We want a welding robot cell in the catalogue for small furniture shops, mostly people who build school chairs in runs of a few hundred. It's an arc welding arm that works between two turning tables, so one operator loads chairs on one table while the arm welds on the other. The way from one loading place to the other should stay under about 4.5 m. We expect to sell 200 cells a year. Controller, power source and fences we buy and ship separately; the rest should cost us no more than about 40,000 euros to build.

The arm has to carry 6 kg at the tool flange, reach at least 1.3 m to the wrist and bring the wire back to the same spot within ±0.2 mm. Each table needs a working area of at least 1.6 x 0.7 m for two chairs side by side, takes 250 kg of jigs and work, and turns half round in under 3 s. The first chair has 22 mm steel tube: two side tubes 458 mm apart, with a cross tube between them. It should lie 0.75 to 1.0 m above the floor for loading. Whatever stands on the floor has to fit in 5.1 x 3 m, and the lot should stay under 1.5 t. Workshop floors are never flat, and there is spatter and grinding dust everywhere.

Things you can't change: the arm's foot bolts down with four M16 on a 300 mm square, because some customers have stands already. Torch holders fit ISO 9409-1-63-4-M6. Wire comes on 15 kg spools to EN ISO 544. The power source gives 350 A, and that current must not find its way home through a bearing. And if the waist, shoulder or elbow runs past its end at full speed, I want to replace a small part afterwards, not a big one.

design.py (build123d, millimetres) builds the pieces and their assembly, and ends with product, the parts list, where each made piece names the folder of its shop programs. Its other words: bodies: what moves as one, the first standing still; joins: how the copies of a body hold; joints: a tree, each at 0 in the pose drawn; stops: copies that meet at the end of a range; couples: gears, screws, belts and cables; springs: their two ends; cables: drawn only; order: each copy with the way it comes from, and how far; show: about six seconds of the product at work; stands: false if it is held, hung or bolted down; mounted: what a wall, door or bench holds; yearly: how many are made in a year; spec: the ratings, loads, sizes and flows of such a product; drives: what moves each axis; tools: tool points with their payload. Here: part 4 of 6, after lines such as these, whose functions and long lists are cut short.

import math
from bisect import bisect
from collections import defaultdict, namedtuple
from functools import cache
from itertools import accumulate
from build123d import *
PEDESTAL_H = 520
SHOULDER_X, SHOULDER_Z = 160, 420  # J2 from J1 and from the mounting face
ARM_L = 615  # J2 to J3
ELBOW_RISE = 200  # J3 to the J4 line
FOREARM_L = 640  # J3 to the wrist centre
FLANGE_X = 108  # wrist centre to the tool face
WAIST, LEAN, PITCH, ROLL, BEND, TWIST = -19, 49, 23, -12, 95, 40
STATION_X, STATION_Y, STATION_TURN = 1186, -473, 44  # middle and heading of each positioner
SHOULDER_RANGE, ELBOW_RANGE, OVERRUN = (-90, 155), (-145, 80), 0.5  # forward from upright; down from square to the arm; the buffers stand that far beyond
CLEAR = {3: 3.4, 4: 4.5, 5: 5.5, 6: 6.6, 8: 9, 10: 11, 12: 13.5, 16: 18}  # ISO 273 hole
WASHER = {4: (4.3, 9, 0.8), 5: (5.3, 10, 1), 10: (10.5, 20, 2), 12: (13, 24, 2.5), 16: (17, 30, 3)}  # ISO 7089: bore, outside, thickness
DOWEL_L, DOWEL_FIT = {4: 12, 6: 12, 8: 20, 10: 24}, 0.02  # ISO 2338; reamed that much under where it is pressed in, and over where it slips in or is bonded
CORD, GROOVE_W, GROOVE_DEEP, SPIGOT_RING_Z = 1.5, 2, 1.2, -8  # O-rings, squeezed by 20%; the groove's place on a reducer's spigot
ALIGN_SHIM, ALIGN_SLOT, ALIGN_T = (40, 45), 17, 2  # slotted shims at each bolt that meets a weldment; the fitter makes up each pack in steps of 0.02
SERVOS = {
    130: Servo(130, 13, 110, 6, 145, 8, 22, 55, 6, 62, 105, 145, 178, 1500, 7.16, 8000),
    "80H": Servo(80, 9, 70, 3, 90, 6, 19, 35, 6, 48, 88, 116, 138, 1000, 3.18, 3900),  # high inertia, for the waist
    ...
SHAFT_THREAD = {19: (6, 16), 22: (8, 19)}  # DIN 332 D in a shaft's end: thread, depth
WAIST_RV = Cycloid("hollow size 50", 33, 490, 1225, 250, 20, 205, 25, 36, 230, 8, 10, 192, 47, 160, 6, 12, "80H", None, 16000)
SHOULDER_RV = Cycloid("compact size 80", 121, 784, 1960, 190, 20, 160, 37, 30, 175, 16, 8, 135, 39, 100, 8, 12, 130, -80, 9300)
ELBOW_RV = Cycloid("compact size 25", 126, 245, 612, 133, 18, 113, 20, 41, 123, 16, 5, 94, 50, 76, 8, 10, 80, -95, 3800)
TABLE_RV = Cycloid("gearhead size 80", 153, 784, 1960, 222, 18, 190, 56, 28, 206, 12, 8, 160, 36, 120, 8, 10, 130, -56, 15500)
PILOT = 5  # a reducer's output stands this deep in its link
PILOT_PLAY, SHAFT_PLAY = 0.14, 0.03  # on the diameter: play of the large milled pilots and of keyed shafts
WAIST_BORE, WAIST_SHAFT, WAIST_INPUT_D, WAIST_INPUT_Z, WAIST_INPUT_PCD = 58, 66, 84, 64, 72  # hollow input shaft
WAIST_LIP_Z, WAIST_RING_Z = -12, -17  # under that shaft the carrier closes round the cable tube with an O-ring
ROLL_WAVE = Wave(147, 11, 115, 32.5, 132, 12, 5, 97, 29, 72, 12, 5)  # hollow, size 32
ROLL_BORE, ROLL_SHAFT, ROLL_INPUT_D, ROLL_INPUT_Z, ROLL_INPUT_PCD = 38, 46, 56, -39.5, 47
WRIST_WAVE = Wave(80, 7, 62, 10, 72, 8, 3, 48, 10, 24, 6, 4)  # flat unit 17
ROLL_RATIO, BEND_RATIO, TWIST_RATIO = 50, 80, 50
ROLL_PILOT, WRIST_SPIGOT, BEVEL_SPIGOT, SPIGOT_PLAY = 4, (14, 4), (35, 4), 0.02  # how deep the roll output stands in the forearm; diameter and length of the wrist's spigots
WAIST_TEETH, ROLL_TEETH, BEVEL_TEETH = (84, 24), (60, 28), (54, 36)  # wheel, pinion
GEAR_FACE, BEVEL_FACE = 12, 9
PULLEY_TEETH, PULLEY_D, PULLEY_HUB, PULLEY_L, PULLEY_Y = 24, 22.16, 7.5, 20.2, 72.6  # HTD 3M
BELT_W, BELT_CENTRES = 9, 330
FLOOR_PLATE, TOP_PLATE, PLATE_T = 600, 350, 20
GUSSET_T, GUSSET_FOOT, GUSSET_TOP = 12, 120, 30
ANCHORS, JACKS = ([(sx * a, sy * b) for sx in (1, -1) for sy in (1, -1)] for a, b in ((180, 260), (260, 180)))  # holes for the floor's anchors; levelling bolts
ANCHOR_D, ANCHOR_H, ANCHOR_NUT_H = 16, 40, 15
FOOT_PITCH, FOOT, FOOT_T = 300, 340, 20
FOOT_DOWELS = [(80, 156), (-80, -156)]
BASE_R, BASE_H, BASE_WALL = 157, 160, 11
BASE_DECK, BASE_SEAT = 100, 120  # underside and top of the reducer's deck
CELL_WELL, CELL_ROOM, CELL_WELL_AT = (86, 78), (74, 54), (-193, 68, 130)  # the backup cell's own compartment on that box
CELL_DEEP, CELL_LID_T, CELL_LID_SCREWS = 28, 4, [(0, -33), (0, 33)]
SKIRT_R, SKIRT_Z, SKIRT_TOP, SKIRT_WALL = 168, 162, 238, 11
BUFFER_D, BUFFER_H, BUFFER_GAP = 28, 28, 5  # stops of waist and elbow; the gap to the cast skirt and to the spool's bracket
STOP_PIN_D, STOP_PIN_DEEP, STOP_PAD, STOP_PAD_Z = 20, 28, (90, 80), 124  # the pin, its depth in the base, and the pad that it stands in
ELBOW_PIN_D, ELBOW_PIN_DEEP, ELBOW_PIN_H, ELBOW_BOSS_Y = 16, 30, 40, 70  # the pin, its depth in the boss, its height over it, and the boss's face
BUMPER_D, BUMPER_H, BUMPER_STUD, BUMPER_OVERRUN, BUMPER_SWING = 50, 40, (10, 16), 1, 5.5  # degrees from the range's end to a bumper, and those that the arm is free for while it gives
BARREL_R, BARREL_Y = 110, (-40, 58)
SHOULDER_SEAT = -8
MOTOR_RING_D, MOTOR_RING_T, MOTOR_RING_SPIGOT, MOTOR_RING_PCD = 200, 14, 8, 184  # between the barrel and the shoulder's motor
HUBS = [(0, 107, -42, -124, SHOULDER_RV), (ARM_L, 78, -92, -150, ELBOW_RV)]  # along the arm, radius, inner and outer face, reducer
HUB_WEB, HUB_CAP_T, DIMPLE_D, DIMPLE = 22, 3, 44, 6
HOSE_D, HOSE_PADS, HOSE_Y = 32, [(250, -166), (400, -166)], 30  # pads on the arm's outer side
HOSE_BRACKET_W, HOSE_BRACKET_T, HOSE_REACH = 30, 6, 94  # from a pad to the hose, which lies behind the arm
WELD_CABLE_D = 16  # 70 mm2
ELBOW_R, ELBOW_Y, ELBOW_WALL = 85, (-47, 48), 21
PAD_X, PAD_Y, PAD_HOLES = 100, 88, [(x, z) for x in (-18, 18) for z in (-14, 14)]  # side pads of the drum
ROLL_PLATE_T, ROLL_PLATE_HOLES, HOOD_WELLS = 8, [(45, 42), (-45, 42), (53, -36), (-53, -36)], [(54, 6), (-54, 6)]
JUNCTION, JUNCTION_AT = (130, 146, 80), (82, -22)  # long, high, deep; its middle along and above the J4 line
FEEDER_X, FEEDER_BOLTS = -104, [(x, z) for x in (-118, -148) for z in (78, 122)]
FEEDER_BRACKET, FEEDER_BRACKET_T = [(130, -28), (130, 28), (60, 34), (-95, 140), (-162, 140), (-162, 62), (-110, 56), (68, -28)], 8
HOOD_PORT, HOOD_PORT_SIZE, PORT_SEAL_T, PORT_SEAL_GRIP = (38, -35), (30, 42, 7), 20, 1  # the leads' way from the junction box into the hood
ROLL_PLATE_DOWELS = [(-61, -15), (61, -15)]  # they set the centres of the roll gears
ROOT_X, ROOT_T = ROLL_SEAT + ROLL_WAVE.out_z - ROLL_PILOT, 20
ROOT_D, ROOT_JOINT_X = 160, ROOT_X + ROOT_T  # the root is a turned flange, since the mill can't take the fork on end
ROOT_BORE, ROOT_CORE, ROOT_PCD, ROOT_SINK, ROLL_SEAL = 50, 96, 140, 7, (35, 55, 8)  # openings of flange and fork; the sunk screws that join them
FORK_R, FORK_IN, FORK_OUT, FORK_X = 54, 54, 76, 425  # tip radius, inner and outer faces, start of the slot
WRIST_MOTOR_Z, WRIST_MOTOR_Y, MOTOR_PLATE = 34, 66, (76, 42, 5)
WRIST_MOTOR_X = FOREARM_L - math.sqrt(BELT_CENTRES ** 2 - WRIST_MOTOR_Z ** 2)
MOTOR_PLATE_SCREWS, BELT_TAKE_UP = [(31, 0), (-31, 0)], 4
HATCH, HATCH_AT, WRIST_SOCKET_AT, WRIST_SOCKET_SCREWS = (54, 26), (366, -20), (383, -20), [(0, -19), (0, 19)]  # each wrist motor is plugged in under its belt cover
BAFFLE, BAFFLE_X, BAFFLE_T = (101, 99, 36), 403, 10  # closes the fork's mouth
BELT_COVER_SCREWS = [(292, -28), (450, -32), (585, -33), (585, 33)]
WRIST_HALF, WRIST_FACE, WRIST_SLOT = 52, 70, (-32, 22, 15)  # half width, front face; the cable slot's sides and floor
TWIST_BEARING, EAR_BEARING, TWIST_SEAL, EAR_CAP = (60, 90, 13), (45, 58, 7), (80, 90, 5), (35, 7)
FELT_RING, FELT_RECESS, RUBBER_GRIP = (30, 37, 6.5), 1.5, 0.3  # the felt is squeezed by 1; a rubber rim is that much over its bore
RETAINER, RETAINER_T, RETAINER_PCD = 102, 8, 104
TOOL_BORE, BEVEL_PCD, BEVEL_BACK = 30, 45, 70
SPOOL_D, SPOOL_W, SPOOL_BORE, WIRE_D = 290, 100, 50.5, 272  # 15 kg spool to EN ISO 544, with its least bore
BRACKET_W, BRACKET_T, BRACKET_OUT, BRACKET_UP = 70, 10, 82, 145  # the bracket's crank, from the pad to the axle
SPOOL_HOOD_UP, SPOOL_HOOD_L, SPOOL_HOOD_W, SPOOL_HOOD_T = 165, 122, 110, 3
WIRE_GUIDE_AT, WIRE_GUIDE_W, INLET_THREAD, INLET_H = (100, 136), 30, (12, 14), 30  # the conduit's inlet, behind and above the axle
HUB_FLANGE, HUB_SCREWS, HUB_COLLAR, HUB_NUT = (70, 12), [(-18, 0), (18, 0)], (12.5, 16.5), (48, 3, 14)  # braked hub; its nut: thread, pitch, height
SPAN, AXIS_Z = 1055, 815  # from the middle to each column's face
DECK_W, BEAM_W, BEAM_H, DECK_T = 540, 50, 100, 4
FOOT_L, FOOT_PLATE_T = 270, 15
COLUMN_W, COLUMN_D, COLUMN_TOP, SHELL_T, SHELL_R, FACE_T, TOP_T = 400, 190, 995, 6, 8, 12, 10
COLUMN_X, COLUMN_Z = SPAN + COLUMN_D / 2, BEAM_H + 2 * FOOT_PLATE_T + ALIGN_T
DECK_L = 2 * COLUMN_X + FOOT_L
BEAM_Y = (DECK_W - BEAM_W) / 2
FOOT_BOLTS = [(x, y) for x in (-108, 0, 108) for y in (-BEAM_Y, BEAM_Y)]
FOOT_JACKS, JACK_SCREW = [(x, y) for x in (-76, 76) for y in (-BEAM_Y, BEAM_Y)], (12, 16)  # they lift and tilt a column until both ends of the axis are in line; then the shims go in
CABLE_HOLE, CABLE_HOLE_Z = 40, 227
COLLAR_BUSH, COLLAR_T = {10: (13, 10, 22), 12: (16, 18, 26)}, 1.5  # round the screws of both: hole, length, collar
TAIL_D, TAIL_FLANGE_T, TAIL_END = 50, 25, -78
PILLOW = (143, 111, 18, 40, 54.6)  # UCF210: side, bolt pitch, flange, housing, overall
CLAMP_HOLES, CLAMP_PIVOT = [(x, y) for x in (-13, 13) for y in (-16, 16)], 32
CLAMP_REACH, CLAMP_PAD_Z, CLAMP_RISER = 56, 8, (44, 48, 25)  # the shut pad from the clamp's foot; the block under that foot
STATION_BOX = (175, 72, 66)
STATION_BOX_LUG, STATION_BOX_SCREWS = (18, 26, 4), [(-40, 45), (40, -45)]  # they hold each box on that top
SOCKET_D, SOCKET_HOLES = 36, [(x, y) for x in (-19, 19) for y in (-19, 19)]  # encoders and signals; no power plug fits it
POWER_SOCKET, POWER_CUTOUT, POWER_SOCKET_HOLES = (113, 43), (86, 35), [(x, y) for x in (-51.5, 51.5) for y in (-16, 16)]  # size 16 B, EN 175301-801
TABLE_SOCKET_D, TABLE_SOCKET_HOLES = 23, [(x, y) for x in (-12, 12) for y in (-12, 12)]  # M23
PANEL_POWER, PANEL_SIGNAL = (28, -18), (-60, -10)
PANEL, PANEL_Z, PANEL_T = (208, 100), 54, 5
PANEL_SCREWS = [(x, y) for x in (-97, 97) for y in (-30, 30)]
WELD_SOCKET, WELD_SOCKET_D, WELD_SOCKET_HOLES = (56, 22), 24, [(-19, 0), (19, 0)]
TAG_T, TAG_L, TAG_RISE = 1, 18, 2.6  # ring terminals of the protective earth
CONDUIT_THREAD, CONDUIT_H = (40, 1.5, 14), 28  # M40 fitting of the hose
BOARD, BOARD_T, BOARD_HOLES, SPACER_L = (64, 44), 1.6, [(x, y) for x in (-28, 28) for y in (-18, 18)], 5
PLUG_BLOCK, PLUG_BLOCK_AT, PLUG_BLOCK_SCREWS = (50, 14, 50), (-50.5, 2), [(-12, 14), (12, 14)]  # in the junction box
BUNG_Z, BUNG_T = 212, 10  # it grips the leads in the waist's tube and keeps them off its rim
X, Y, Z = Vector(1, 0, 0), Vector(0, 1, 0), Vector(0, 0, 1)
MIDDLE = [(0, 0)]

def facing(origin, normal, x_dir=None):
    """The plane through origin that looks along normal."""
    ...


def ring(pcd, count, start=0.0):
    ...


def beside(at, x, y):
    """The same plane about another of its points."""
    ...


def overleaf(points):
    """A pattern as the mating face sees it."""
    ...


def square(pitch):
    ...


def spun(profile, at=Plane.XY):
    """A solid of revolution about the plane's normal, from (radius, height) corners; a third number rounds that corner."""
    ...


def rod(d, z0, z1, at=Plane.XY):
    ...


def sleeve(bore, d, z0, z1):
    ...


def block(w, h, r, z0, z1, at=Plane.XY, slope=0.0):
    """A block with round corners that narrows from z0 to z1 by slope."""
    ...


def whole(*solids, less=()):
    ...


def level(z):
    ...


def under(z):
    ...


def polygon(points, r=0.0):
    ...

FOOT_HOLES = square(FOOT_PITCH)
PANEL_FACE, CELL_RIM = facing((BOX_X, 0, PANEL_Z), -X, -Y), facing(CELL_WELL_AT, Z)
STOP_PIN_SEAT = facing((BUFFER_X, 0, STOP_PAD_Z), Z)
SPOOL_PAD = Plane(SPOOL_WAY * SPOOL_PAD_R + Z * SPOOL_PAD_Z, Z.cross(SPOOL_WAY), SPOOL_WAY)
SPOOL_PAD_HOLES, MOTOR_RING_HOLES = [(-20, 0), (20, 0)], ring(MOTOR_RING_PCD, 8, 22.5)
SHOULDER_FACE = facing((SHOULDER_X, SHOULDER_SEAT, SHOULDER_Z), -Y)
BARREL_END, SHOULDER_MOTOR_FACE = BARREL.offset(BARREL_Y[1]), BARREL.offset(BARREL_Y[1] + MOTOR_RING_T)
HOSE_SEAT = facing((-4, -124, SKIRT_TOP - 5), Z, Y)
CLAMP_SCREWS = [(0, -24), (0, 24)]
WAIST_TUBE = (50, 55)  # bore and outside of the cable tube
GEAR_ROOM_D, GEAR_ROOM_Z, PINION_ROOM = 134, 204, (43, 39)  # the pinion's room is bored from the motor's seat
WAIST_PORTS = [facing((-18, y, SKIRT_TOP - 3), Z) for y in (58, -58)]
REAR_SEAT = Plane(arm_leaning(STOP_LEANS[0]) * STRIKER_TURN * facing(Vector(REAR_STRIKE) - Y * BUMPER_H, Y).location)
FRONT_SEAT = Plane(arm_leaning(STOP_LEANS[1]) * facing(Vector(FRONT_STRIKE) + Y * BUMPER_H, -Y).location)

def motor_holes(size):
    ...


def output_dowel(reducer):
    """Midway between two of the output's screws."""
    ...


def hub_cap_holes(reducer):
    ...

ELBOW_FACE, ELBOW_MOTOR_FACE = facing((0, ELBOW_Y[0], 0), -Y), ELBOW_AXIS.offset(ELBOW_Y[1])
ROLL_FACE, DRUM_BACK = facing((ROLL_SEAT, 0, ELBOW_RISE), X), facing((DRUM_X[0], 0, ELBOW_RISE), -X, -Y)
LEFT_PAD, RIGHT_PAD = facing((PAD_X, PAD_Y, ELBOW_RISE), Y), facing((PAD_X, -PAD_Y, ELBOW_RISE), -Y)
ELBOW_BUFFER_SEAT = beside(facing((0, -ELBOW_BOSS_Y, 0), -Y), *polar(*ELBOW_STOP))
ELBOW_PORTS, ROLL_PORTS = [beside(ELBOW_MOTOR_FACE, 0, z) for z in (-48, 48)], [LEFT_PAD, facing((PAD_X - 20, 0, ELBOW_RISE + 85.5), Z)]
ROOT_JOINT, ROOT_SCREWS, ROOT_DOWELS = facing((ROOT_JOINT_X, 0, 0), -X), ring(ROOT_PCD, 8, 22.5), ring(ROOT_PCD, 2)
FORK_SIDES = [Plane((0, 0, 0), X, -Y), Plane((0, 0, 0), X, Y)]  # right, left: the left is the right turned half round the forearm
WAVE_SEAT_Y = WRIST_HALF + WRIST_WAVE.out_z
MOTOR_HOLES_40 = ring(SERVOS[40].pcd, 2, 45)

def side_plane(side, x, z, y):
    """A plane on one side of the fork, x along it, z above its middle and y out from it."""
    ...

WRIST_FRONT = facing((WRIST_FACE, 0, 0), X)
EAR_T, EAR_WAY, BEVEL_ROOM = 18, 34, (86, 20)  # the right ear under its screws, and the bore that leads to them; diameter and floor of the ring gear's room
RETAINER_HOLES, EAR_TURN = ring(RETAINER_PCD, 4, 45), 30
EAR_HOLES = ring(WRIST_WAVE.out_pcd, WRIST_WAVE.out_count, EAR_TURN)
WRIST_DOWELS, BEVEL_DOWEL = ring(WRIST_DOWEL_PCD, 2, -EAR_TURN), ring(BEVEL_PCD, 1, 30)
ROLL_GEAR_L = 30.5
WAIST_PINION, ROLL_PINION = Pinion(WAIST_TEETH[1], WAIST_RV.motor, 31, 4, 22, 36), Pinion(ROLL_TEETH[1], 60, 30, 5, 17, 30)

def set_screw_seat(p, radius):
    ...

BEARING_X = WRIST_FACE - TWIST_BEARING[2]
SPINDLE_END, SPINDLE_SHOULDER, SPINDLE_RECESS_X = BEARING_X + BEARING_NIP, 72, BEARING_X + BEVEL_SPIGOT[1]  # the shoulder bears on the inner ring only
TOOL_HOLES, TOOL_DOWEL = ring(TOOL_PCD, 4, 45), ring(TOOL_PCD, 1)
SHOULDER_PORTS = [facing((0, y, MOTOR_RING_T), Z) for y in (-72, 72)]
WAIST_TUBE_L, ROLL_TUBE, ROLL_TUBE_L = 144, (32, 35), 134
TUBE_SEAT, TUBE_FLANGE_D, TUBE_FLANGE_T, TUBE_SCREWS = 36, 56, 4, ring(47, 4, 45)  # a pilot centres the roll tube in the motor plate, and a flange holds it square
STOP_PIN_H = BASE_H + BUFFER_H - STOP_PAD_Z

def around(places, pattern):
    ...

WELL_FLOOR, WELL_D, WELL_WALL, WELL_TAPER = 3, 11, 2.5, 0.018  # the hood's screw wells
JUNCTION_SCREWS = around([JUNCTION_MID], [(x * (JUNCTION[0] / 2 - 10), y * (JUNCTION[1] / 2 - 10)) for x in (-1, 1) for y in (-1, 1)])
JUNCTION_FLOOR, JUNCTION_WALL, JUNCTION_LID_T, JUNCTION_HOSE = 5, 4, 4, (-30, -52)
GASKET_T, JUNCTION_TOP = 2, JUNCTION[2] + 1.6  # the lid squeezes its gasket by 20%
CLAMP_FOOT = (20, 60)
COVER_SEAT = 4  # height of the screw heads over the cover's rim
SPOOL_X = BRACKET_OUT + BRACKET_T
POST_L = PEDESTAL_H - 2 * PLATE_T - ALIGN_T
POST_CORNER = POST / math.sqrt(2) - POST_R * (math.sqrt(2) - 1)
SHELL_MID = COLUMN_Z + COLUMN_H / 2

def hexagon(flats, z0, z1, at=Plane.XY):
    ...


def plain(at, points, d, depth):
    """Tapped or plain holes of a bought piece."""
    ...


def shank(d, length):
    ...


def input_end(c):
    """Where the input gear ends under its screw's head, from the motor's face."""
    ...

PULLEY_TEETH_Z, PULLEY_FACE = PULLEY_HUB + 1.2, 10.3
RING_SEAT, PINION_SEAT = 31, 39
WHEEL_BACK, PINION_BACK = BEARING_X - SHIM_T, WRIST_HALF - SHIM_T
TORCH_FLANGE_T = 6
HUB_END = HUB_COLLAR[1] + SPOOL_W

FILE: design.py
def make_spool_hub_sleeve():
    """It turns on the stub against the brake; the pin that drives the spool is left out."""
    (low, high), (d, _, nut) = HUB_COLLAR, HUB_NUT
    return whole(sleeve(20.1, 100, low, high), sleeve(20.1, SPOOL_BORE - 0.5, high, HUB_END - 5), sleeve(20.1, d, HUB_END - 5, HUB_END + nut), less=[rod(32, HUB_END - 20.1, HUB_END + nut)])


def make_spool_nut():
    d, _, high = HUB_NUT
    return whole(sleeve(d, 76, 0, high), less=[rod(14, 3, high, facing((x, y, 0), Z)) for x, y in ring(82, 8)])


def make_welding_wire():
    return whole(sleeve(200, WIRE_D, 5, SPOOL_W - 5))


def make_conduit_inlet():
    d, length = INLET_THREAD
    return whole(hexagon(19, 0, 6), spun([*shank(d, length), (8, 0), (8, INLET_H, 2), (0, INLET_H)]), less=[rod(2, -length, INLET_H), rod(8, 10, INLET_H)])


HOSE_Z, WELD_CABLE_Z, HOSE_CLAMP_EAR = 21, 48, 12


def make_hose_clamp():
    eyes = [(d, facing((0, 0, z), X)) for d, z in ((HOSE_D, HOSE_Z), (WELD_CABLE_D, WELD_CABLE_Z))]
    return whole(block(*CLAMP_FOOT, 4, 0, HOSE_CLAMP_EAR), *[rod(d + 6, -10, 10, at) for d, at in eyes],
                 less=[*[rod(d, -11, 11, at) for d, at in eyes], *plain(level(HOSE_CLAMP_EAR), CLAMP_SCREWS, CLEAR[5], HOSE_CLAMP_EAR)])


def make_conduit_gland():
    d, _, length = CONDUIT_THREAD
    return whole(hexagon(46, 0, 8), spun([(0, -length), (d / 2, -length), (d / 2, 8), (21, 8), (21, CONDUIT_H, 3), (0, CONDUIT_H)]), less=[rod(HOSE_D, -length, CONDUIT_H)])


def make_gland_nut():
    return whole(hexagon(50, 0, 8), less=[rod(CONDUIT_THREAD[0], 0, 8)])


CLIP_X, CLIP_Z, CLIP_T = 15, 10.3, 1.6  # from its screw to the cable


def make_cable_clip():
    eye = facing((CLIP_X, 0, CLIP_Z), Y)
    return whole(block(20, 12, 2, 0, CLIP_T, level(0).moved(Pos(4, 0, 0))), rod(2 * CLIP_Z - 0.4, -7, 7, eye), less=[rod(WELD_CABLE_D, -8, 8, eye), rod(5.3, 0, CLIP_T)])


def make_stop_buffer():
    return whole(sleeve(ELBOW_PIN_D - RUBBER_GRIP, BUFFER_D, 0, ELBOW_PIN_H))


def make_stop_sleeve():
    return whole(sleeve(STOP_PIN_D - RUBBER_GRIP, BUFFER_D, 0, STOP_PIN_H))


def make_shoulder_bumper():
    r = BUMPER_D / 2
    return whole(spun([*shank(*BUMPER_STUD), (r, 0), (r, BUMPER_H, 3), (0, BUMPER_H)]))


SOCKET_T, SOCKET_BACK = 4, 32


def make_socket():
    return whole(block(50, 50, 5, 0, SOCKET_T), rod(SOCKET_D, -16, 24), rod(SOCKET_D - 2, -SOCKET_BACK, -16), Solid.make_box(4, 3, 18, Plane((-2, SOCKET_D / 2 - 1, SOCKET_T))),
                 less=[rod(SOCKET_D - 5, 10, 24), *plain(level(SOCKET_T), SOCKET_HOLES, CLEAR[4], SOCKET_T)])


def make_power_socket():
    length, width = POWER_CUTOUT
    return whole(block(*POWER_SOCKET, 4, 0, SOCKET_T), block(length + 7, POWER_SOCKET[1], 5, 0, 29), block(length - 2, width - 1, 3, -SOCKET_BACK, 0),
                 less=[block(length, width, 2, 12, 29), *plain(level(SOCKET_T), POWER_SOCKET_HOLES, CLEAR[4], SOCKET_T)])


def make_table_socket():
    return whole(block(32, 32, 4, 0, SOCKET_T), rod(TABLE_SOCKET_D, -SOCKET_BACK, 24), less=[rod(TABLE_SOCKET_D - 4, 10, 24), *plain(level(SOCKET_T), TABLE_SOCKET_HOLES, CLEAR[3], SOCKET_T)])


def make_welding_socket():
    return whole(block(48, 28, 8, 0, SOCKET_T), rod(WELD_SOCKET_D, -SOCKET_BACK, 20), less=[rod(13, 2, 20), *plain(level(SOCKET_T), WELD_SOCKET_HOLES, CLEAR[4], SOCKET_T)])


PLUG_FOOT_T, WRIST_SOCKET_BACK = 2, 20


def make_wrist_socket():
    return whole(block(12, 46, 3, 0, PLUG_FOOT_T), block(12, HATCH[1] - 2, 2, -WRIST_SOCKET_BACK, 0), less=plain(level(PLUG_FOOT_T), WRIST_SOCKET_SCREWS, CLEAR[4], PLUG_FOOT_T))


def make_plug_block():
    length, width, high = PLUG_BLOCK
    return whole(block(length, width, 2, 0, high), block(34, 24, 4, 0, SOCKET_T, beside(level(0), 0, 7)), less=plain(level(SOCKET_T), PLUG_BLOCK_SCREWS, CLEAR[4], SOCKET_T))


LUG_T, LUG_L, LUG_RISE = 4, 50, 8.5


def make_cable_lug():
    barrel = facing((0, 0, LUG_RISE), -Y)
    return whole(block(24, 38, 5, 0, LUG_T, level(0).moved(Pos(0, -6, 0))), rod(16.5, 22, LUG_L, barrel), less=[rod(10.5, 0, LUG_T), rod(11.5, 26, LUG_L, barrel)])


def make_earth_tag():
    return whole(rod(10, 0, TAG_T), block(4, 8, 1, 0, TAG_T, level(0).moved(Pos(0, -8, 0))), rod(4.4, 10, TAG_L, facing((0, 0, TAG_RISE), -Y)), less=[rod(5.3, 0, TAG_T)])


def make_spacer():
    return whole(sleeve(3.2, 6, 0, SPACER_L))


def make_grommet():
    r = CABLE_HOLE / 2
    return whole(spun([(r - 5, -SHELL_T - 3), (r - 0.5, -SHELL_T - 3), (r + 1.2, -SHELL_T), (r, -SHELL_T), (r, 0), (r + 3, 0), (r + 3, 2), (r - 5, 2)]))


PILLOW_SCREW_Z = PILLOW[4] - 8


def make_tail_bearing_housing():
    side, pitch, flange, high, _ = PILLOW
    return whole(block(side, side, 16, 0, flange), spun([(0, flange), (56, flange), (52, high), (0, high)]),
                 less=[rod(66, 0, high), rod(78.2, 11.9, 32.1), *plain(level(flange), square(pitch), COLLAR_BUSH[12][0], flange)])


def make_tail_bearing_insert():
    return whole(sleeve(TAIL_D, 62.5, 3, PILLOW[4]), sleeve(TAIL_D, 78, 12, 32), less=[rod(10, 0, 32, facing((0, 0, PILLOW_SCREW_Z), way)) for way in (X, Y)])


CLAMP_OPEN = 90
PIVOT = facing((0, 0, CLAMP_PIVOT), Y)


def make_clamp_base():
    a = math.radians(CLAMP_OPEN)
    stop = facing((-16 * math.sin(a) - 8.5 * math.cos(a), 0, CLAMP_PIVOT + 16 * math.cos(a) - 8.5 * math.sin(a)), Y)
    cheek = Solid.extrude(polygon([(-20, 3), (20, 3), (20, 28), (8, 43), (-10, 43), (-23, 32)]), Z * 3).moved(Rot(90, 0, 0))
    return whole(block(40, 44, 4, 0, 3), cheek.moved(Pos(0, -4.2, 0)), cheek.moved(Pos(0, 7.2, 0)), rod(6, -8.5, 8.5, PIVOT), rod(5, -8.5, 8.5, stop),
                 rod(5, -8.5, 8.5, facing((15, 0, CLAMP_PIVOT - 8.5), Y)), less=plain(level(3), CLAMP_HOLES, CLEAR[5], 3))


def make_clamp_lever():
    """Arm, spindle and handle as one; the toggle's links are left out."""
    spindle = facing((CLAMP_REACH, 0, 0), Z)
    return whole(rod(18, -4, 4, PIVOT), Solid.make_box(66, 8, 12, Plane((0, -4, CLAMP_PIVOT - 6))), Solid.make_box(12, 8, 56, Plane((-6, -4, CLAMP_PIVOT))),
                 rod(6, 14, 50, spindle), rod(14, CLAMP_PAD_Z, 16, spindle), hexagon(10, 38, 43, spindle), less=[rod(6.1, -5, 5, PIVOT)])


def make_clamp_grip():
    top = CLAMP_PIVOT + 56
    return whole(spun([(0, top - 10), (9, top - 10), (12, top + 14), (11, top + 38, 6), (0, top + 38)]), less=[Solid.make_box(12, 8, 56, Plane((-6, -4, CLAMP_PIVOT)))])


TOWER_D, TOWER_LEVELS = 60, (55, 153, 296, 363, 435, 508, 520)  # tops of foot, pole, base, green, amber and red lamps and cap


def make_tower_foot():
    return whole(spun([(3, -TOP_T), (5, -TOP_T), (5, 0), (34, 0), (34, 8), (16, 14), (16, TOWER_LEVELS[0]), (3, TOWER_LEVELS[0])]))


def make_tower_base():
    return whole(sleeve(14, 20, *TOWER_LEVELS[:2]), sleeve(14, 20, TOWER_LEVELS[1] - 1, TOWER_LEVELS[1] + 1), rod(TOWER_D, *TOWER_LEVELS[1:3]))


def tower_lamp(k):
    return whole(rod(TOWER_D, *TOWER_LEVELS[k:k + 2]))


BUTTONS = (-58, -19, 20, 59)  # 22 mm holes: stop, start, start, reset


def make_station_case():
    length, width, high = STATION_BOX
    gland, corners = facing((1 - length / 2, 0, 26), -X), [(x * (length / 2 - 8), y * (width / 2 - 8)) for x in (-1, 1) for y in (-1, 1)]
    with BuildPart() as case:
        add([block(length - 2, width - 2, 7, 0, high - 20), block(length, width, 8, high - 20, high), rod(20, 0, 20, gland), hexagon(24, 0, 8, gland)])
        add([rod(29, high, high + 6, facing((x, 0, 0), Z)) for x in BUTTONS])
        add([block(*STATION_BOX_LUG[:2], 4, 0, STATION_BOX_LUG[2], beside(level(0), x, y)) for x, y in STATION_BOX_SCREWS])
        add(plain(level(STATION_BOX_LUG[2]), STATION_BOX_SCREWS, CLEAR[5], STATION_BOX_LUG[2]), mode=Mode.SUBTRACT)
        add(plain(level(high), corners, 9, 5), mode=Mode.SUBTRACT)
        add([spun([(0, -5), (3.5, -5), (3.5, -2, 1.5), (0, -2)], facing((x, y, high), Z)) for x, y in corners])  # the lid's screws
    return case.part


def make_stop_button():
    return whole(spun([(0, 0), (9, 0), (9, 8), (17, 9), (17, 24, 4), (0, 24)]))


def make_push_button():
    return whole(spun([(0, 0), (12, 0), (12, 4, 1.5), (0, 4)]))


# ================================================================ where each copy stands, and how it gets there
places, bodies, joins, order = defaultdict(list), defaultdict(list, ground=[]), [], []
joints, couples, drives, stops, springs, mounted = [], [], [], [], [], []

BASE = Pos(0, 0, PEDESTAL_H) * Rot(0, 0, -90)
TURRET = BASE * Rot(0, 0, WAIST)
SHOULDER = TURRET * Pos(SHOULDER_X, 0, SHOULDER_Z)
ARM = SHOULDER * Rot(0, -90 - LEAN, 0) * Rot(-90, 0, 0)
ELBOW = SHOULDER * Rot(0, -LEAN, 0) * Pos(0, 0, ARM_L) * Rot(0, LEAN - PITCH, 0)
DRUM = ELBOW * Pos(0, 0, ELBOW_RISE)
FOREARM = DRUM * Rot(ROLL, 0, 0)
WRIST = FOREARM * Pos(FOREARM_L, 0, 0) * Rot(0, BEND, 0)
TOOL = WRIST * Rot(0, 90, 0) * Rot(0, 0, TWIST)
TORCH = TOOL * Pos(0, 0, FLANGE_X)
SPOOL_MOUNT = TURRET * SPOOL_PAD.location * Rot(0, -90, 0)
AXLE = SPOOL_MOUNT * facing((SPOOL_X + SPOOL_HOOD_T, BRACKET_UP, 0), X, Z).location
STATIONS = {"left": Pos(-STATION_X, STATION_Y, 0) * Rot(0, 0, -STATION_TURN), "right": Pos(STATION_X, STATION_Y, 0) * Rot(0, 0, STATION_TURN)}
FLIP = Rot(180, 0, 0)


def point(frame, x=0.0, y=0.0, z=0.0):
    return [round(v, 4) for v in (frame * Pos(x, y, z)).position]


def heading(frame, way=Z):
    return [round(v, 7) for v in ((frame * Pos(way)).position - frame.position).normalized()]


def raised(frame, z):
    return frame * Pos(0, 0, z)


def on(frame, plane):
    return frame * plane.location


def fit(name, place, body="ground"):
    places[name].append(place)
    bodies[body].append(f"{name}-{len(places[name])}")
    return bodies[body][-1]


def put(steps, copies, frame=None, travel=0, way=Z):
    copies = [copies] if isinstance(copies, str) else list(copies)
    steps.append({"put": copies, **({"from": heading(frame, way), "travel": travel} if frame else {})})
    return copies[0]


def put_group(steps, name, built, frame, travel, way=Z):
    steps.append({"group": name, "steps": built})
    put(steps, "@" + name, frame, travel, way)


def fasten(steps, kind, d, length, frame, points, body="ground", travel=None):
    """Screws whose heads bear on the frame's xy plane. Those of the drives and of all that moves are set with threadlocker."""
    copies = [fit(f"{kind} M{d}x{length}", frame * Pos(x, y), body) for x, y in points]
    put(steps, copies, frame, travel or length + 2)
    return copies


def screw(steps, d, length, frame, points, body="ground", travel=None):
    return fasten(steps, "Screw", d, length, frame, points, body, travel)


def screw_on_washers(steps, d, length, frame, points, body="ground", travel=None):
    put(steps, [fit(f"Washer M{d}", frame * Pos(x, y), body) for x, y in points], frame, travel or 20)
    screw(steps, d, length, raised(frame, WASHER[d][2]), points, body, travel)


def screw_insulated(steps, d, length, frame, points, body="ground"):
    put(steps, [fit(f"Collar bush M{d}", frame * Pos(x, y), body) for x, y in points], frame, 30)
    screw_on_washers(steps, d, length, raised(frame, COLLAR_T), points, body)


def dowel(steps, d, frame, points, into, body="ground", join="press"):
    """Pins that stand half way in the face in the frame's xy plane."""
    length = DOWEL_L[d]
    copies = [fit(f"Dowel {d}x{length}", frame * Pos(x, y, -length / 2), body) for x, y in points]
    put(steps, copies, frame, length)
    joins.extend([copy, into, join] for copy in copies)


def shim(steps, frame, bolts, body="ground"):
    """A pack at each bolt, on the frame's xy plane; each is drawn out away from the x axis."""
    put(steps, [fit("Alignment shim", frame * Pos(x, y) * Rot(0, 0, 180 * (y < 0)), body) for x, y in bolts], frame, 20)


def seat_ring(steps, d, frame, body):
    """An O-ring in the step of a sealed seat."""
    put(steps, fit(f"O-ring {d}", raised(frame, -GROOVE_DEEP / 2), body), frame, 25)


def spigot_ring(steps, reducer, seat, body):
    put(steps, fit(f"O-ring {reducer.body - 2 * CORD:g}", raised(seat, SPIGOT_RING_Z), body), seat, reducer.below + 5, -Z)


def grease_fittings(steps, frame, ports, body):
    inlet, outlet = (on(frame, port) for port in ports)
    put(steps, fit("Grease nipple", inlet, body), inlet, 10)
    put(steps, fit("Grease plug", raised(outlet, -1), body), outlet, 12)


def weld(steps, name, place, to, frame, travel, way=Z, body="ground"):
    """MIG fillet welds between a new piece and those named."""
    copy = put(steps, fit(name, place, body), frame, travel, way)
    joins.extend([copy, other, "weld"] for other in to)
    return copy


def hinge(name, fixed, moves, frame, way=Z, **more):
    joints.append({"name": name, "type": "hinge", "on": fixed, "moves": moves, "at": point(frame), "axis": heading(frame, way), **more})


def servo(size, face, body, rotor, spin=0.0):
    """Stator, rotor, brake and encoder of a motor, and the rotor's hinge."""
    hinge(rotor, body, rotor, face)
    return [fit(f"Servo {size} stator", face, body), fit(f"Servo {size} rotor", face * Rot(0, 0, spin), rotor), fit(f"Servo {size} brake", face, body), fit(f"Servo {size} encoder", face, body)]


def screw_servo(steps, size, face, length, body, points=None):
    screw(steps, SERVOS[size].screw, length, face * FLIP * Pos(0, 0, SERVOS[size].flange), [(x, -y) for x, y in points or motor_holes(size)], body)


def drive(joint, motor, size, ratio, efficiency, most, speed, **more):
    """What the motor gives through its gearing, as far as the reducer bears it; a servo's peak is three times its rated torque."""
    torque = SERVOS[size].torque * ratio * efficiency
    drives.append({"joint": joint, "by": motor[:2], "rated": round(min(torque, most[0])), "peak": round(min(3 * torque, most[1])), "speed": speed, "brake": True, **more})


def cycloid_joint(steps, name, label, c, seat, out, motor_face, case_body, out_body, sense, lengths):
    """A reducer, and the motor on its axis, which brings the input gear with it; lengths of the screws of case, gear and motor. Gives the motor's parts."""
    rotor, s, sealed, geared = f"{name} rotor", SERVOS[c.motor], [], []
    motor = servo(c.motor, motor_face, case_body, rotor)
    unit = [fit(f"{label} reducer case", seat, case_body), fit(f"{label} reducer carrier", out, out_body)]
    if c is TABLE_RV:
        put(steps, unit, seat, 70)
    else:
        put(sealed, unit)
        spigot_ring(sealed, c, seat, case_body)
        put_group(steps, f"{name} reducer", sealed, seat, 80)
    screw(steps, c.screw, lengths[0], raised(seat, c.flange_t), ring(c.pcd, c.count), case_body)
    seat_ring(steps, s.pilot, motor_face * FLIP, case_body)
    put(geared, motor)
    gear = put(geared, fit(f"{label} reducer input", motor_face, rotor), motor_face, s.shaft_l)
    screw(geared, SHAFT_THREAD[s.shaft][0], lengths[1], raised(motor_face, input_end(c)), MIDDLE, rotor)
    put_group(steps, f"{name} motor", geared, motor_face, 200, -Z)
    screw_servo(steps, c.motor, motor_face, lengths[2], case_body)
    couples.append({"follows": rotor, "drive": name, "ratio": sense * c.ratio, "between": [gear, unit[1]], "unit": True})
    return motor


def fit_pinion(steps, name, p, frame, body):
    """On the motor's key, with a set screw on the shaft."""
    copy = put(steps, fit(name, frame, body), frame, p.end)
    fasten(steps, "Set screw", 5, 6, on(frame, set_screw_seat(p, (SERVOS[p.motor].shaft - SHAFT_PLAY) / 2 + 6)), MIDDLE, body, 10)
    return copy


def earth_tag(steps, frame, body, length=8):
    """A screw of its own for the protective earth, on bare metal."""
    put(steps, fit("Earth tag", frame, body), frame, 10)
    screw(steps, 5, length, raised(frame, TAG_T), MIDDLE, body)


def socket(steps, name, frame, holes, d=4):
    put(steps, fit(name, frame), frame, SOCKET_BACK + 4)
    screw(steps, d, 8, raised(frame, SOCKET_T), holes)


def lay_pedestal():
    floor = put(order, fit("Floor plate", Pos()))
    post = weld(order, "Pedestal post", Pos(0, 0, PLATE_T + POST_L / 2) * Rot(0, 90, 0), [floor], Pos(), 20)
    gussets = []
    for turn in (45, 135, 225, 315):
        corner = Rot(0, 0, turn)
        gussets.append(weld(order, "Pedestal gusset", corner * Pos(POST_CORNER, GUSSET_T / 2, PLATE_T) * Rot(90, 0, 0), [floor, post], corner, 130, X))
    seat = raised(BASE, -ALIGN_T)
    top = weld(order, "Pedestal top", raised(seat, -PLATE_T), [post, *gussets], Pos(), 30)
    dowel(order, 10, seat, FOOT_DOWELS, top)
    shim(order, seat, FOOT_HOLES)  # they bring the foot's four corners into one plane, within 0.05
    mounted.append(floor)
    put(order, [fit("Lock nut", Pos(x, y, PLATE_T)) for x, y in JACKS], Pos(), 10)
    fasten(order, "Levelling bolt", 16, 35, Pos(0, 0, 35), JACKS)
    anchors = [fit("Floor anchor", Pos(x, y)) for x, y in ANCHORS]
    put(order, anchors, Pos(), ANCHOR_H)
    mounted.extend(anchors)


def lay_waist():
    c, steps, unit_steps = WAIST_RV, [], []
    put(steps, fit("Turret", TURRET, "turret"))
    seat, top = raised(TURRET, BASE_SEAT), raised(TURRET, BASE_SEAT + WAIST_INPUT_Z)
    unit = [fit("Waist reducer case", raised(BASE, BASE_SEAT)), fit("Waist reducer carrier", seat, "turret"), fit("Waist reducer input", seat, "waist gear")]
    put(unit_steps, unit)
    put(unit_steps, fit(f"O-ring {WAIST_TUBE[1]}", raised(seat, WAIST_RING_Z), "turret"), seat, 15, -Z)
    dowel(unit_steps, 8, raised(seat, c.out_z), output_dowel(c), unit[1], "turret")
    gear = put(unit_steps, fit("Waist gear", top, "waist gear"), top, 10)
    screw(unit_steps, 4, 20, raised(top, GEAR_FACE), ring(WAIST_INPUT_PCD, 6), "waist gear")
    seat_ring(steps, GEAR_ROOM_D, raised(seat, c.out_z) * FLIP, "turret")
    put_group(steps, "waist reducer", unit_steps, TURRET, 60, -Z)
    screw(steps, c.out_screw, 60, raised(seat, c.out_z - 40) * FLIP, ring(c.out_pcd, c.out_count, 30), "turret")
    joins.append([put(steps, fit("Waist tube", raised(TURRET, SKIRT_TOP + 2 - WAIST_TUBE_L), "turret"), TURRET, 150), "Turret-1", "glue"])  # retaining compound
    put(steps, fit("Base", BASE), BASE, 80, -Z)
    screw(steps, c.screw, 35, on(BASE, under(BASE_DECK)), ring(c.pcd, c.count))
    put_group(order, "waist", steps, BASE, 40)
    screw(order, 16, 40, raised(BASE, FOOT_T), FOOT_HOLES)
    stop = on(BASE, STOP_PIN_SEAT)
    pin = put(order, fit("Stop pin", stop), stop, STOP_PIN_DEEP + 2)
    joins.append([pin, "Base-1", "glue"])  # retaining compound, which lets go when it is warmed
    joins.append([put(order, fit("Stop sleeve", stop), stop, STOP_PIN_H + 2), pin, "press"])
    grease_fittings(order, TURRET, WAIST_PORTS, "turret")
    joins.append([put(order, fit("Cable bung", raised(TURRET, BUNG_Z), "turret"), TURRET, 35), "Waist tube-1", "press"])

    panel, steps = on(BASE, PANEL_FACE), []
    put(steps, fit("Connector panel", panel))
    for name, (x, y), holes in (("Socket", PANEL_SIGNAL, SOCKET_HOLES), ("Power socket", PANEL_POWER, POWER_SOCKET_HOLES), ("Welding socket", WELD_SOCKET, WELD_SOCKET_HOLES)):
        socket(steps, name, panel * Pos(x, y, PANEL_T), holes)
    earth_tag(steps, BASE_TAG, "ground", 6)
    put_group(order, "panel", steps, panel, SOCKET_BACK + 4)
    screw(order, 5, 12, raised(panel, PANEL_T), PANEL_SCREWS)

    rim, steps = on(BASE, CELL_RIM), []
    put(steps, fit("Battery lid", rim))
    put(steps, [fit("Board spacer", BASE_BOARD * Pos(x, y)) for x, y in BOARD_HOLES], BASE_BOARD, 10)
    put(steps, fit("Battery board", raised(BASE_BOARD, SPACER_L)), BASE_BOARD, 10)
    screw(steps, 3, 10, raised(BASE_BOARD, SPACER_L + BOARD_T), BOARD_HOLES)
    order.extend([{"group": "battery lid", "steps": steps}, {"put": ["@battery lid"], "path": [[0, 0, CELL_DEEP - 2], [0, CELL_WELL[0], 0]]}])  # in under the turret's skirt
    fasten(order, "Button screw", 4, 10, raised(rim, CELL_LID_T), CELL_LID_SCREWS)

    hinge("waist", "ground", "turret", raised(BASE, BASE_H), range=[-170 - WAIST, 170 - WAIST])
    hinge("waist gear", "turret", "waist gear", top)
    face, spin, steps = WAIST_MOTOR, 180 / WAIST_TEETH[1], []
    motor = servo(c.motor, face, "turret", "waist rotor", spin)
    put(steps, motor)
    small = fit_pinion(steps, "Waist pinion", WAIST_PINION, face * Rot(0, 0, spin), "waist rotor")
    seat_ring(order, SERVOS[c.motor].pilot, face * FLIP, "turret")
    put_group(order, "waist motor", steps, face, 60, -Z)
    screw_servo(order, c.motor, face, 18, "turret")
    step = WAIST_TEETH[0] / WAIST_TEETH[1]
    couples.append({"follows": "waist gear", "drive": "waist", "ratio": -c.ratio, "between": [unit[2], unit[1]], "unit": True})
    couples.append({"follows": "waist rotor", "drive": "waist gear", "ratio": step, "between": [small, gear]})
    drive("waist", motor, c.motor, c.ratio * step, 0.8, (c.rated, c.peak), 170)


def hang_hub(cap, hub, length):
    """Screws through a hub of the lower arm into its reducer, and the cap over them."""
    x, _, inner, outer, c = hub
    screw_on_washers(order, c.out_screw, length, on(ARM, facing((x, 0, inner - PILOT - HUB_WEB), -Z)), ring(c.out_pcd, c.out_count), "lower arm")
    face = on(ARM, facing((x, 0, outer), -Z))
    put(order, fit(cap, face, "lower arm"), face, 45)
    fasten(order, "Button screw", 4, 10, raised(face, HUB_CAP_T), hub_cap_holes(c), "lower arm")


def hose_clamp(steps, frame, body):
    put(steps, fit("Hose clamp", frame, body), frame, 20)
    screw(steps, 5, 18, raised(frame, HOSE_CLAMP_EAR), CLAMP_SCREWS, body)


def lay_shoulder():
    c, seat = SHOULDER_RV, on(TURRET, SHOULDER_FACE)
    clear = {"waist": 170 - WAIST, "elbow": -112 - (LEAN - PITCH), "roll": 40 - ROLL, "bend": -120 - BEND}
    hinge("shoulder", "turret", "lower arm", SHOULDER * Pos(0, BARREL_Y[0], 0), Y, range=[lean + LEAN for lean in SHOULDER_RANGE], after=clear)
    end = on(TURRET, BARREL_END)
    seat_ring(order, c.body, end, "turret")
    put(order, fit("Motor ring", end, "turret"), end, 20)
    screw(order, 8, 25, raised(end, MOTOR_RING_T), MOTOR_RING_HOLES, "turret")
    grease_fittings(order, end, SHOULDER_PORTS, "turret")
    motor = cycloid_joint(order, "shoulder", "Shoulder", c, seat, on(ARM, under(SHOULDER_SEAT)), SHOULDER_MOTOR, "turret", "lower arm", -1, (35, 65, 25))
    hose_clamp(order, on(TURRET, HOSE_SEAT), "turret")
    for stop in (on(TURRET, REAR_SEAT), on(TURRET, FRONT_SEAT)):
        put(order, fit("Shoulder bumper", stop, "turret"), stop, BUMPER_STUD[1] + 2)
    steps = []
    arm = put(steps, fit("Lower arm", ARM, "lower arm"))
    for x, _, inner, _, reducer in HUBS:  # pressed in on the bench, so that no force goes through a reducer's bearings
        dowel(steps, 8, ARM * Pos(x, 0, inner - PILOT), overleaf(output_dowel(reducer)), arm, "lower arm")
    put_group(order, "lower arm", steps, ARM, 30, -Z)
    hang_hub("Shoulder cap", HUBS[0], 40)
    for k, (x, z) in enumerate(HOSE_PADS, 1):
        pad, steps = on(ARM, facing((x, HOSE_Y, z), -Z)), []
        put(steps, fit("Hose bracket", pad, "lower arm"))
        hose_clamp(steps, pad * Pos(0, HOSE_REACH) * FLIP, "lower arm")
        put_group(order, f"hose bracket {k}", steps, pad, 70)
        screw(order, 5, 12, raised(pad, HOSE_BRACKET_T), CLAMP_SCREWS, "lower arm")
    drive("shoulder", motor, 130, c.ratio, 0.8, (c.rated, c.peak), 160)

def lay_elbow():
    c, seat, steps = ELBOW_RV, on(ELBOW, ELBOW_FACE), []
    fold = LEAN - PITCH
    hinge("elbow", "lower arm", "elbow", ELBOW * Pos(0, HUBS[1][2], 0), Y, range=[down - fold for down in ELBOW_RANGE], after={"bend": -BEND})  # it folds right in only with the torch straight
    put(steps, fit("Elbow housing", ELBOW, "elbow"))
    grease_fittings(steps, ELBOW, ELBOW_PORTS, "elbow")
    grease_fittings(steps, ELBOW, ROLL_PORTS, "elbow")
    motor = cycloid_joint(steps, "elbow", "Elbow", c, seat, on(ARM * Pos(ARM_L, 0, 0), under(ELBOW_Y[0])), ELBOW_MOTOR, "elbow", "lower arm", 1, (30, 110, 20))
    put_group(order, "elbow", steps, ELBOW, 30, Y)
    hang_hub("Elbow cap", HUBS[1], 35)
    stop = on(ELBOW, ELBOW_BUFFER_SEAT)
    pin = put(order, fit("Elbow stop pin", stop, "elbow"), stop, ELBOW_PIN_DEEP + 2)
    joins.append([pin, "Elbow housing-1", "glue"])  # retaining compound
    joins.append([put(order, fit("Stop buffer", stop, "elbow"), stop, ELBOW_PIN_H + 2), pin, "press"])
    drive("elbow", motor, 80, c.ratio, 0.8, (c.rated, c.peak), 220)


def lay_roll():
    w, seat, steps = ROLL_WAVE, on(ELBOW, ROLL_FACE), []
    rear = raised(seat, ROLL_INPUT_Z) * FLIP
    hinge("roll", "elbow", "forearm", raised(seat, w.out_z), range=[-180 - ROLL, 180 - ROLL])
    hinge("roll gear", "elbow", "roll gear", seat)
    unit = [fit("Roll reducer housing", seat, "elbow"), fit("Roll reducer output", seat * Rot(0, 0, ROLL), "forearm"), fit("Roll reducer input", seat, "roll gear")]
    put(steps, unit)
    spigot_ring(steps, w, seat, "elbow")
    gear = put(steps, fit("Roll gear", rear, "roll gear"), rear, 10)
    screw(steps, 4, 35, raised(rear, ROLL_GEAR_L), ring(ROLL_INPUT_PCD, 6), "roll gear")
    put_group(order, "roll reducer", steps, seat, 110)
    screw(order, w.screw, 20, raised(seat, w.flange_t), ring(w.pcd, w.count), "elbow")

    back, steps = on(ELBOW, DRUM_BACK), []
    put(steps, fit("Roll motor plate", back, "elbow"))
    put(steps, fit("Roll tube", raised(back, ROLL_PLATE_T) * FLIP, "elbow"), back, ROLL_PLATE_T + 2, -Z)
    fasten(steps, "Button screw", 4, 12, raised(back, ROLL_PLATE_T), TUBE_SCREWS, "elbow")
    spin = 180 / ROLL_TEETH[1]
    motor = servo(60, ROLL_MOTOR, "elbow", "roll rotor", spin)
    geared = [{"put": motor}]
    small = fit_pinion(geared, "Roll pinion", ROLL_PINION, ROLL_MOTOR * Rot(0, 0, spin), "roll rotor")
    seat_ring(steps, SERVOS[60].pilot, ROLL_MOTOR * FLIP, "elbow")
    put_group(steps, "roll motor", geared, back, 40)
    screw_servo(steps, 60, ROLL_MOTOR, 14, "elbow")
    dowel(order, 6, back, ROLL_PLATE_DOWELS, "Elbow housing-1", "elbow")
    put_group(order, "roll drive", steps, back, ROLL_TUBE_L)  # on flange sealant, which also goes under the tube's flange and on the screws in the plate
    screw(order, 6, 20, raised(back, ROLL_PLATE_T), ROLL_PLATE_HOLES, "elbow")
    earth_tag(order, ELBOW_TAG, "elbow")
    put(order, fit("Elbow hood", DRUM, "elbow"), back, 135)
    screw(order, 5, 10, raised(back, ROLL_PLATE_T + WELL_FLOOR), HOOD_WELLS, "elbow")
    step = ROLL_TEETH[0] / ROLL_TEETH[1]
    couples.append({"follows": "roll gear", "drive": "roll", "ratio": -ROLL_RATIO, "between": [unit[2], unit[1]], "unit": True})
    couples.append({"follows": "roll rotor", "drive": "roll gear", "ratio": -step, "between": [small, gear]})
    drive("roll", motor, 60, ROLL_RATIO * step, 0.7, (76, 216), 300)

    along, steps = on(FOREARM, facing((0, 0, 0), X)), []
    root, joint = raised(along, ROOT_X), on(FOREARM, ROOT_JOINT)
    floor = on(root, under(ROLL_PILOT))
    forearm = put(steps, fit("Forearm", FOREARM, "forearm"))
    dowel(steps, 6, joint, ROOT_DOWELS, forearm, "forearm")
    pinned = []
    flange = put(pinned, fit("Root flange", root, "forearm"))
    dowel(pinned, 6, floor, overleaf(output_dowel(w)), flange, "forearm")
    put_group(steps, "root flange", pinned, joint, 20)
    screw(steps, 6, 25, on(root, under(ROOT_SINK)), ROOT_SCREWS, "forearm")
    joins.append([put(steps, fit("Roll seal", raised(floor, -2) * FLIP, "forearm"), floor, 20), flange, "press"])
    seat_ring(steps, ROLL_SEAL[1], floor, "forearm")
    put_group(order, "forearm", steps, FOREARM, 30, X)
    screw_on_washers(order, w.out_screw, 25, raised(along, ROOT_JOINT_X), ring(w.out_pcd, w.out_count), "forearm")
    earth_tag(order, FOREARM_TAG, "forearm")
    baffle = put(order, fit("Fork baffle", raised(along, BAFFLE_X), "forearm"), along, 300)
    joins.extend([[baffle, forearm, "glue"], [put(order, fit("Guide tube", along, "forearm"), along, 510, -Z), baffle, "press"]])


def pulley(steps, frame, shaft, body):
    copies = [fit("Timing pulley", frame, body), fit("Pulley set screws", frame, body)]
    return put(steps, copies, frame, 22)


def wrist_drive(name, side, out, out_body, follows, ratio, prepare):
    """One side of the fork: reducer, motor, belt and cover. Gives the motor's parts."""
    w, label, steps = WRIST_WAVE, name.capitalize(), []
    axis = on(FOREARM, side_plane(side, FOREARM_L, 0, WAVE_SEAT_Y))
    seat, shaft = axis * FLIP, f"{name} input"
    hinge(shaft, "forearm", shaft, axis)
    unit = [fit(f"{label} reducer housing", seat, "forearm"), fit(f"{label} reducer output", out, out_body), fit(f"{label} reducer input", seat, shaft)]
    put(steps, unit)
    dowel(steps, 4, raised(out, w.out_z), WRIST_DOWELS, unit[1], out_body, "glue")  # retaining compound: a press would load the crossed rollers
    driven = pulley(steps, raised(axis, PULLEY_Y - WAVE_SEAT_Y), unit[2], shaft)
    prepare(steps)
    put_group(order, f"{name} reducer", steps, axis, 60)
    screw(order, w.screw, 14, raised(axis, w.flange_t), ring(w.pcd, w.count), "forearm")

    face, steps = on(FOREARM, side_plane(side, WRIST_MOTOR_X, WRIST_MOTOR_Z, WRIST_MOTOR_Y)), []
    motor = servo(40, face, "forearm", f"{name} rotor")
    put(steps, motor)
    put(steps, fit("Wrist motor plate", face, "forearm"), face, 30)
    screw_servo(steps, 40, face, 10, "forearm", MOTOR_HOLES_40)
    driver = pulley(steps, raised(face, PULLEY_Y - WRIST_MOTOR_Y), motor[1], f"{name} rotor")
    put_group(order, f"{name} motor", steps, face, 130)
    screw(order, 4, 12, raised(face, MOTOR_PLATE[2]), MOTOR_PLATE_SCREWS, "forearm")
    middle = side_plane(side, (WRIST_MOTOR_X + FOREARM_L) / 2, WRIST_MOTOR_Z / 2, PULLEY_Y + PULLEY_TEETH_Z + PULLEY_FACE / 2)
    belt = fit("Timing belt", on(FOREARM, middle) * Rot(0, 0, -math.degrees(math.asin(WRIST_MOTOR_Z / BELT_CENTRES))), "forearm")
    order.append({"put": [belt], "in_place": "wound"})  # laid over the flanges with the motor slid forward, then tightened
    rim = on(FOREARM, side_plane(side, 0, 0, FORK_OUT))
    hatch = rim * Pos(*WRIST_SOCKET_AT)
    put(order, fit("Wrist socket", hatch, "forearm"), hatch, 30)
    screw(order, 4, 10, raised(hatch, PLUG_FOOT_T), WRIST_SOCKET_SCREWS, "forearm")
    put(order, fit("Belt cover", rim, "forearm"), rim, 30)
    screw(order, 4, 10, raised(rim, COVER_SEAT), BELT_COVER_SCREWS, "forearm")
    couples.append({"follows": shaft, "drive": follows, "ratio": ratio, "between": [unit[2], unit[1]], "unit": True})
    couples.append({"follows": f"{name} rotor", "drive": shaft, "between": [driver, driven], "belt": belt})
    return motor


def lay_wrist():
    w, steps, spindle = WRIST_WAVE, [], []
    hinge("bend", "forearm", "wrist", WRIST * Pos(0, -WRIST_HALF, 0), Y, range=[-120 - BEND, 120 - BEND])
    hinge("twist", "wrist", "flange", raised(TOOL, WRIST_FACE), range=[-220 - TWIST, 220 - TWIST])
    hinge("twist bevel", "wrist", "twist bevel", WRIST * Pos(0, WRIST_HALF, 0), Y)
    put(steps, fit("Wrist body", WRIST, "wrist"))
    put(steps, fit("Felt ring", raised(TOOL, BEVEL_ROOM[1] - FELT_RECESS), "wrist"), TOOL, 55)
    shaft = put(spindle, fit("Twist spindle", TOOL, "flange"))
    dowel(spindle, 6, TORCH, TOOL_DOWEL, shaft, "flange")
    dowel(spindle, 4, on(TOOL, under(SPINDLE_END)), overleaf(BEVEL_DOWEL), shaft, "flange")
    put(spindle, [fit("Twist bearing inner ring", raised(TOOL, BEARING_X), "flange"), fit("Twist bearing outer ring", raised(TOOL, BEARING_X), "wrist")], TOOL, 16, -Z)
    put(spindle, fit("Wheel shim", raised(TOOL, WHEEL_BACK), "flange"), TOOL, 10, -Z)
    wheel_copy = put(spindle, fit("Bevel wheel", TOOL, "flange"), TOOL, 10, -Z)
    screw(spindle, 4, 35, on(TOOL, under(RING_SEAT)), ring(BEVEL_PCD, 6), "flange")
    put_group(steps, "twist spindle", spindle, TOOL, 55)
    front = on(WRIST, WRIST_FRONT)
    put(steps, fit("Bearing retainer", front, "wrist"), front, 42)
    screw(steps, 4, 16, raised(front, RETAINER_T), RETAINER_HOLES, "wrist")
    joins.append([put(steps, fit("Twist seal", raised(front, RETAINER_T - TWIST_SEAL[2]), "wrist"), front, 40), "Bearing retainer-1", "press"])
    put_group(order, "wrist", steps, FOREARM, 130, X)

    motor = wrist_drive("bend", FORK_SIDES[0], on(WRIST, facing((0, -WAVE_SEAT_Y, 0), Y)) * Rot(0, 0, EAR_TURN), "wrist", "bend", BEND_RATIO, lambda steps: None)
    drive("bend", motor, 40, BEND_RATIO, 0.7, (22, 43), 300)
    screw_on_washers(order, w.out_screw, 25, on(WRIST, facing((0, EAR_T - WRIST_HALF, 0), Y)), EAR_HOLES, "wrist", 2 * FORK_OUT)
    apex = on(WRIST, facing((0, 0, 0), Y))
    joins.append([put(order, fit("Ear cap", raised(apex, WRIST_SLOT[1] + 1), "wrist"), apex, 60), "Wrist body-1", "press"])

    def bevel(steps):
        geared, bearing = [], raised(apex, PINION_BACK - EAR_BEARING[2])
        put(geared, fit("Bevel pinion", apex, "twist bevel"))
        put(geared, [fit("Ear bearing inner ring", bearing, "twist bevel"), fit("Ear bearing outer ring", bearing, "wrist")], apex, 10)
        put(steps, fit("Pinion shim", raised(apex, WRIST_HALF) * FLIP, "twist bevel"), apex, 10, -Z)
        put_group(steps, "bevel pinion", geared, apex, 10, -Z)
        screw(steps, w.out_screw, 20, raised(apex, PINION_SEAT) * FLIP, ring(w.out_pcd, w.out_count), "twist bevel")

    step = BEVEL_TEETH[0] / BEVEL_TEETH[1]
    couples.append({"follows": "twist bevel", "drive": "twist", "ratio": -step, "between": ["Bevel pinion-1", wheel_copy]})
    motor = wrist_drive("twist", FORK_SIDES[1], raised(apex, WAVE_SEAT_Y) * FLIP, "twist bevel", "twist bevel", -TWIST_RATIO, bevel)
    drive("twist", motor, 40, TWIST_RATIO * step, 0.65, (24, 51), 430, **{"with": "bend"})


def lay_welding_gear():
    box, steps = on(ELBOW, RIGHT_PAD), []
    casting = put(steps, fit("Junction box", box, "elbow"))
    joins.append([put(steps, fit("Port seal", box * Pos(-PAD_X, 0, JUNCTION_FLOOR - PORT_SEAL_T), "elbow"), box, 25, -Z), casting, "press"])
    put(steps, fit("Plug block", box * Pos(*PLUG_BLOCK_AT, JUNCTION_FLOOR), "elbow"), box, JUNCTION[2])
    screw(steps, 4, 8, box * Pos(*PLUG_BLOCK_AT, JUNCTION_FLOOR + SOCKET_T), PLUG_BLOCK_SCREWS, "elbow")
    put_group(order, "junction box", steps, box, 20)
    screw(order, 6, 16, raised(box, JUNCTION_FLOOR), PAD_HOLES, "elbow")
    put(order, fit("Junction gasket", raised(box, JUNCTION[2]), "elbow"), box, 10)
    lid, steps = raised(box, JUNCTION_TOP), []
    put(steps, fit("Junction lid", lid, "elbow"))
    put(steps, fit("Conduit gland", lid * Pos(*JUNCTION_HOSE, JUNCTION_LID_T), "elbow"), lid, 20)
    put(steps, fit("Gland nut", lid * Pos(*JUNCTION_HOSE) * FLIP, "elbow"), lid, 20, -Z)
    put_group(order, "junction lid", steps, lid, 30)
    fasten(order, "Button screw", 4, 12, raised(lid, JUNCTION_LID_T), JUNCTION_SCREWS, "elbow")

    side = on(DRUM, facing((0, PAD_Y + FEEDER_BRACKET_T, 0), -Y))
    put(order, fit("Feeder bracket", side, "elbow"), side, 20, -Z)
    screw(order, 6, 18, side * FLIP, around([(PAD_X, 0)], PAD_HOLES), "elbow")
    put(order, [fit(f"Feeder {part}", DRUM, "elbow") for part in ("housing", "gearbox", "motor")], DRUM, 150, -X)
    screw(order, 6, 18, side * FLIP, [(x, -z) for x, z in FEEDER_BOLTS], "elbow")

    put(order, fit("Torch mount", TORCH, "flange"), TORCH, 20)
    screw(order, 6, 16, raised(TORCH, TORCH_FLANGE_T), TOOL_HOLES, "flange")
    put(order, [fit(f"Torch {part}", TORCH, "flange") for part in ("body", "clamp", "nut", "neck", "nozzle")], TORCH, 25)

    put(order, fit("Spool bracket", SPOOL_MOUNT, "turret"), SPOOL_MOUNT, 20, X)
    screw(order, 8, 20, raised(on(TURRET, SPOOL_PAD), BRACKET_T), SPOOL_PAD_HOLES, "turret")
    steps = []
    hood = put(steps, fit("Spool hood", SPOOL_MOUNT, "turret"))
    weld(steps, "Wire guide", WIRE_GUIDE, [hood], WIRE_GUIDE, 40, X, "turret")
    put(steps, fit("Conduit inlet", WIRE_INLET, "turret"), WIRE_INLET, 20)
    put(steps, fit("Inlet nut", raised(WIRE_INLET, -SPOOL_HOOD_T) * FLIP, "turret"), WIRE_INLET, 20, -Z)
    put_group(order, "spool hood", steps, AXLE, 20)
    hub = [fit("Spool hub stub", AXLE, "turret"), fit("Spool hub sleeve", AXLE, "spool")]
    put(order, hub, AXLE, 20)
    screw(order, 8, 25, raised(AXLE, -SPOOL_HOOD_T - BRACKET_T) * FLIP, HUB_SCREWS, "turret")
    reel = raised(AXLE, HUB_COLLAR[1])
    put(order, [fit("Spool", reel, "spool"), fit("Welding wire", reel, "spool")], AXLE, 130)
    put(order, fit("Spool nut", raised(AXLE, HUB_END), "spool"), AXLE, 20)
    hinge("spool", "turret", "spool", raised(AXLE, HUB_END / 2), holds_by=hub)


def lay_deck(station):
    middle = BEAM_H / 2
    beams = [put(order, fit("Deck beam", station * Pos(0, side * BEAM_Y, middle)), station, 20) for side in (-1, 1)]
    mounted.extend(beams)
    for x in (-1, 0, 1):
        weld(order, "Deck crossbeam", station * Pos(x * (DECK_L - BEAM_W) / 2, 0, middle) * Rot(0, 0, 90), beams, station, BEAM_H + 10)
    for side in (-1, 1):
        weld(order, "Deck pad", station * Pos(side * COLUMN_X, 0, BEAM_H), beams, station, 20)
    weld(order, "Deck sheet", raised(station, BEAM_H), beams, station, 20)


def lay_column(kind, column, name):
    steps, foot_at = [], column * Pos(-COLUMN_D / 2, 0, COLUMN_Z - FOOT_PLATE_T)
    foot = put(steps, fit("Column foot", foot_at))
    shell = weld(steps, f"{kind} shell", raised(column, SHELL_MID), [foot], column, 20)
    face = weld(steps, f"{kind} face", on(column, facing((-FACE_T, 0, AXIS_Z), X)), [foot, shell], column, 60, X)
    weld(steps, "Station top" if name == "right tail column" else "Column top", column * Pos(-COLUMN_D / 2, 0, COLUMN_TOP - TOP_T), [shell, face], column, 20)
    shim(order, raised(foot_at, -ALIGN_T), FOOT_BOLTS)
    put_group(order, name, steps, column, 30)
    fasten(order, "Set screw", *JACK_SCREW, raised(foot_at, JACK_SCREW[1] - ALIGN_T), FOOT_JACKS)
    screw_on_washers(order, 12, 35, raised(foot_at, FOOT_PLATE_T), FOOT_BOLTS)
    return shell
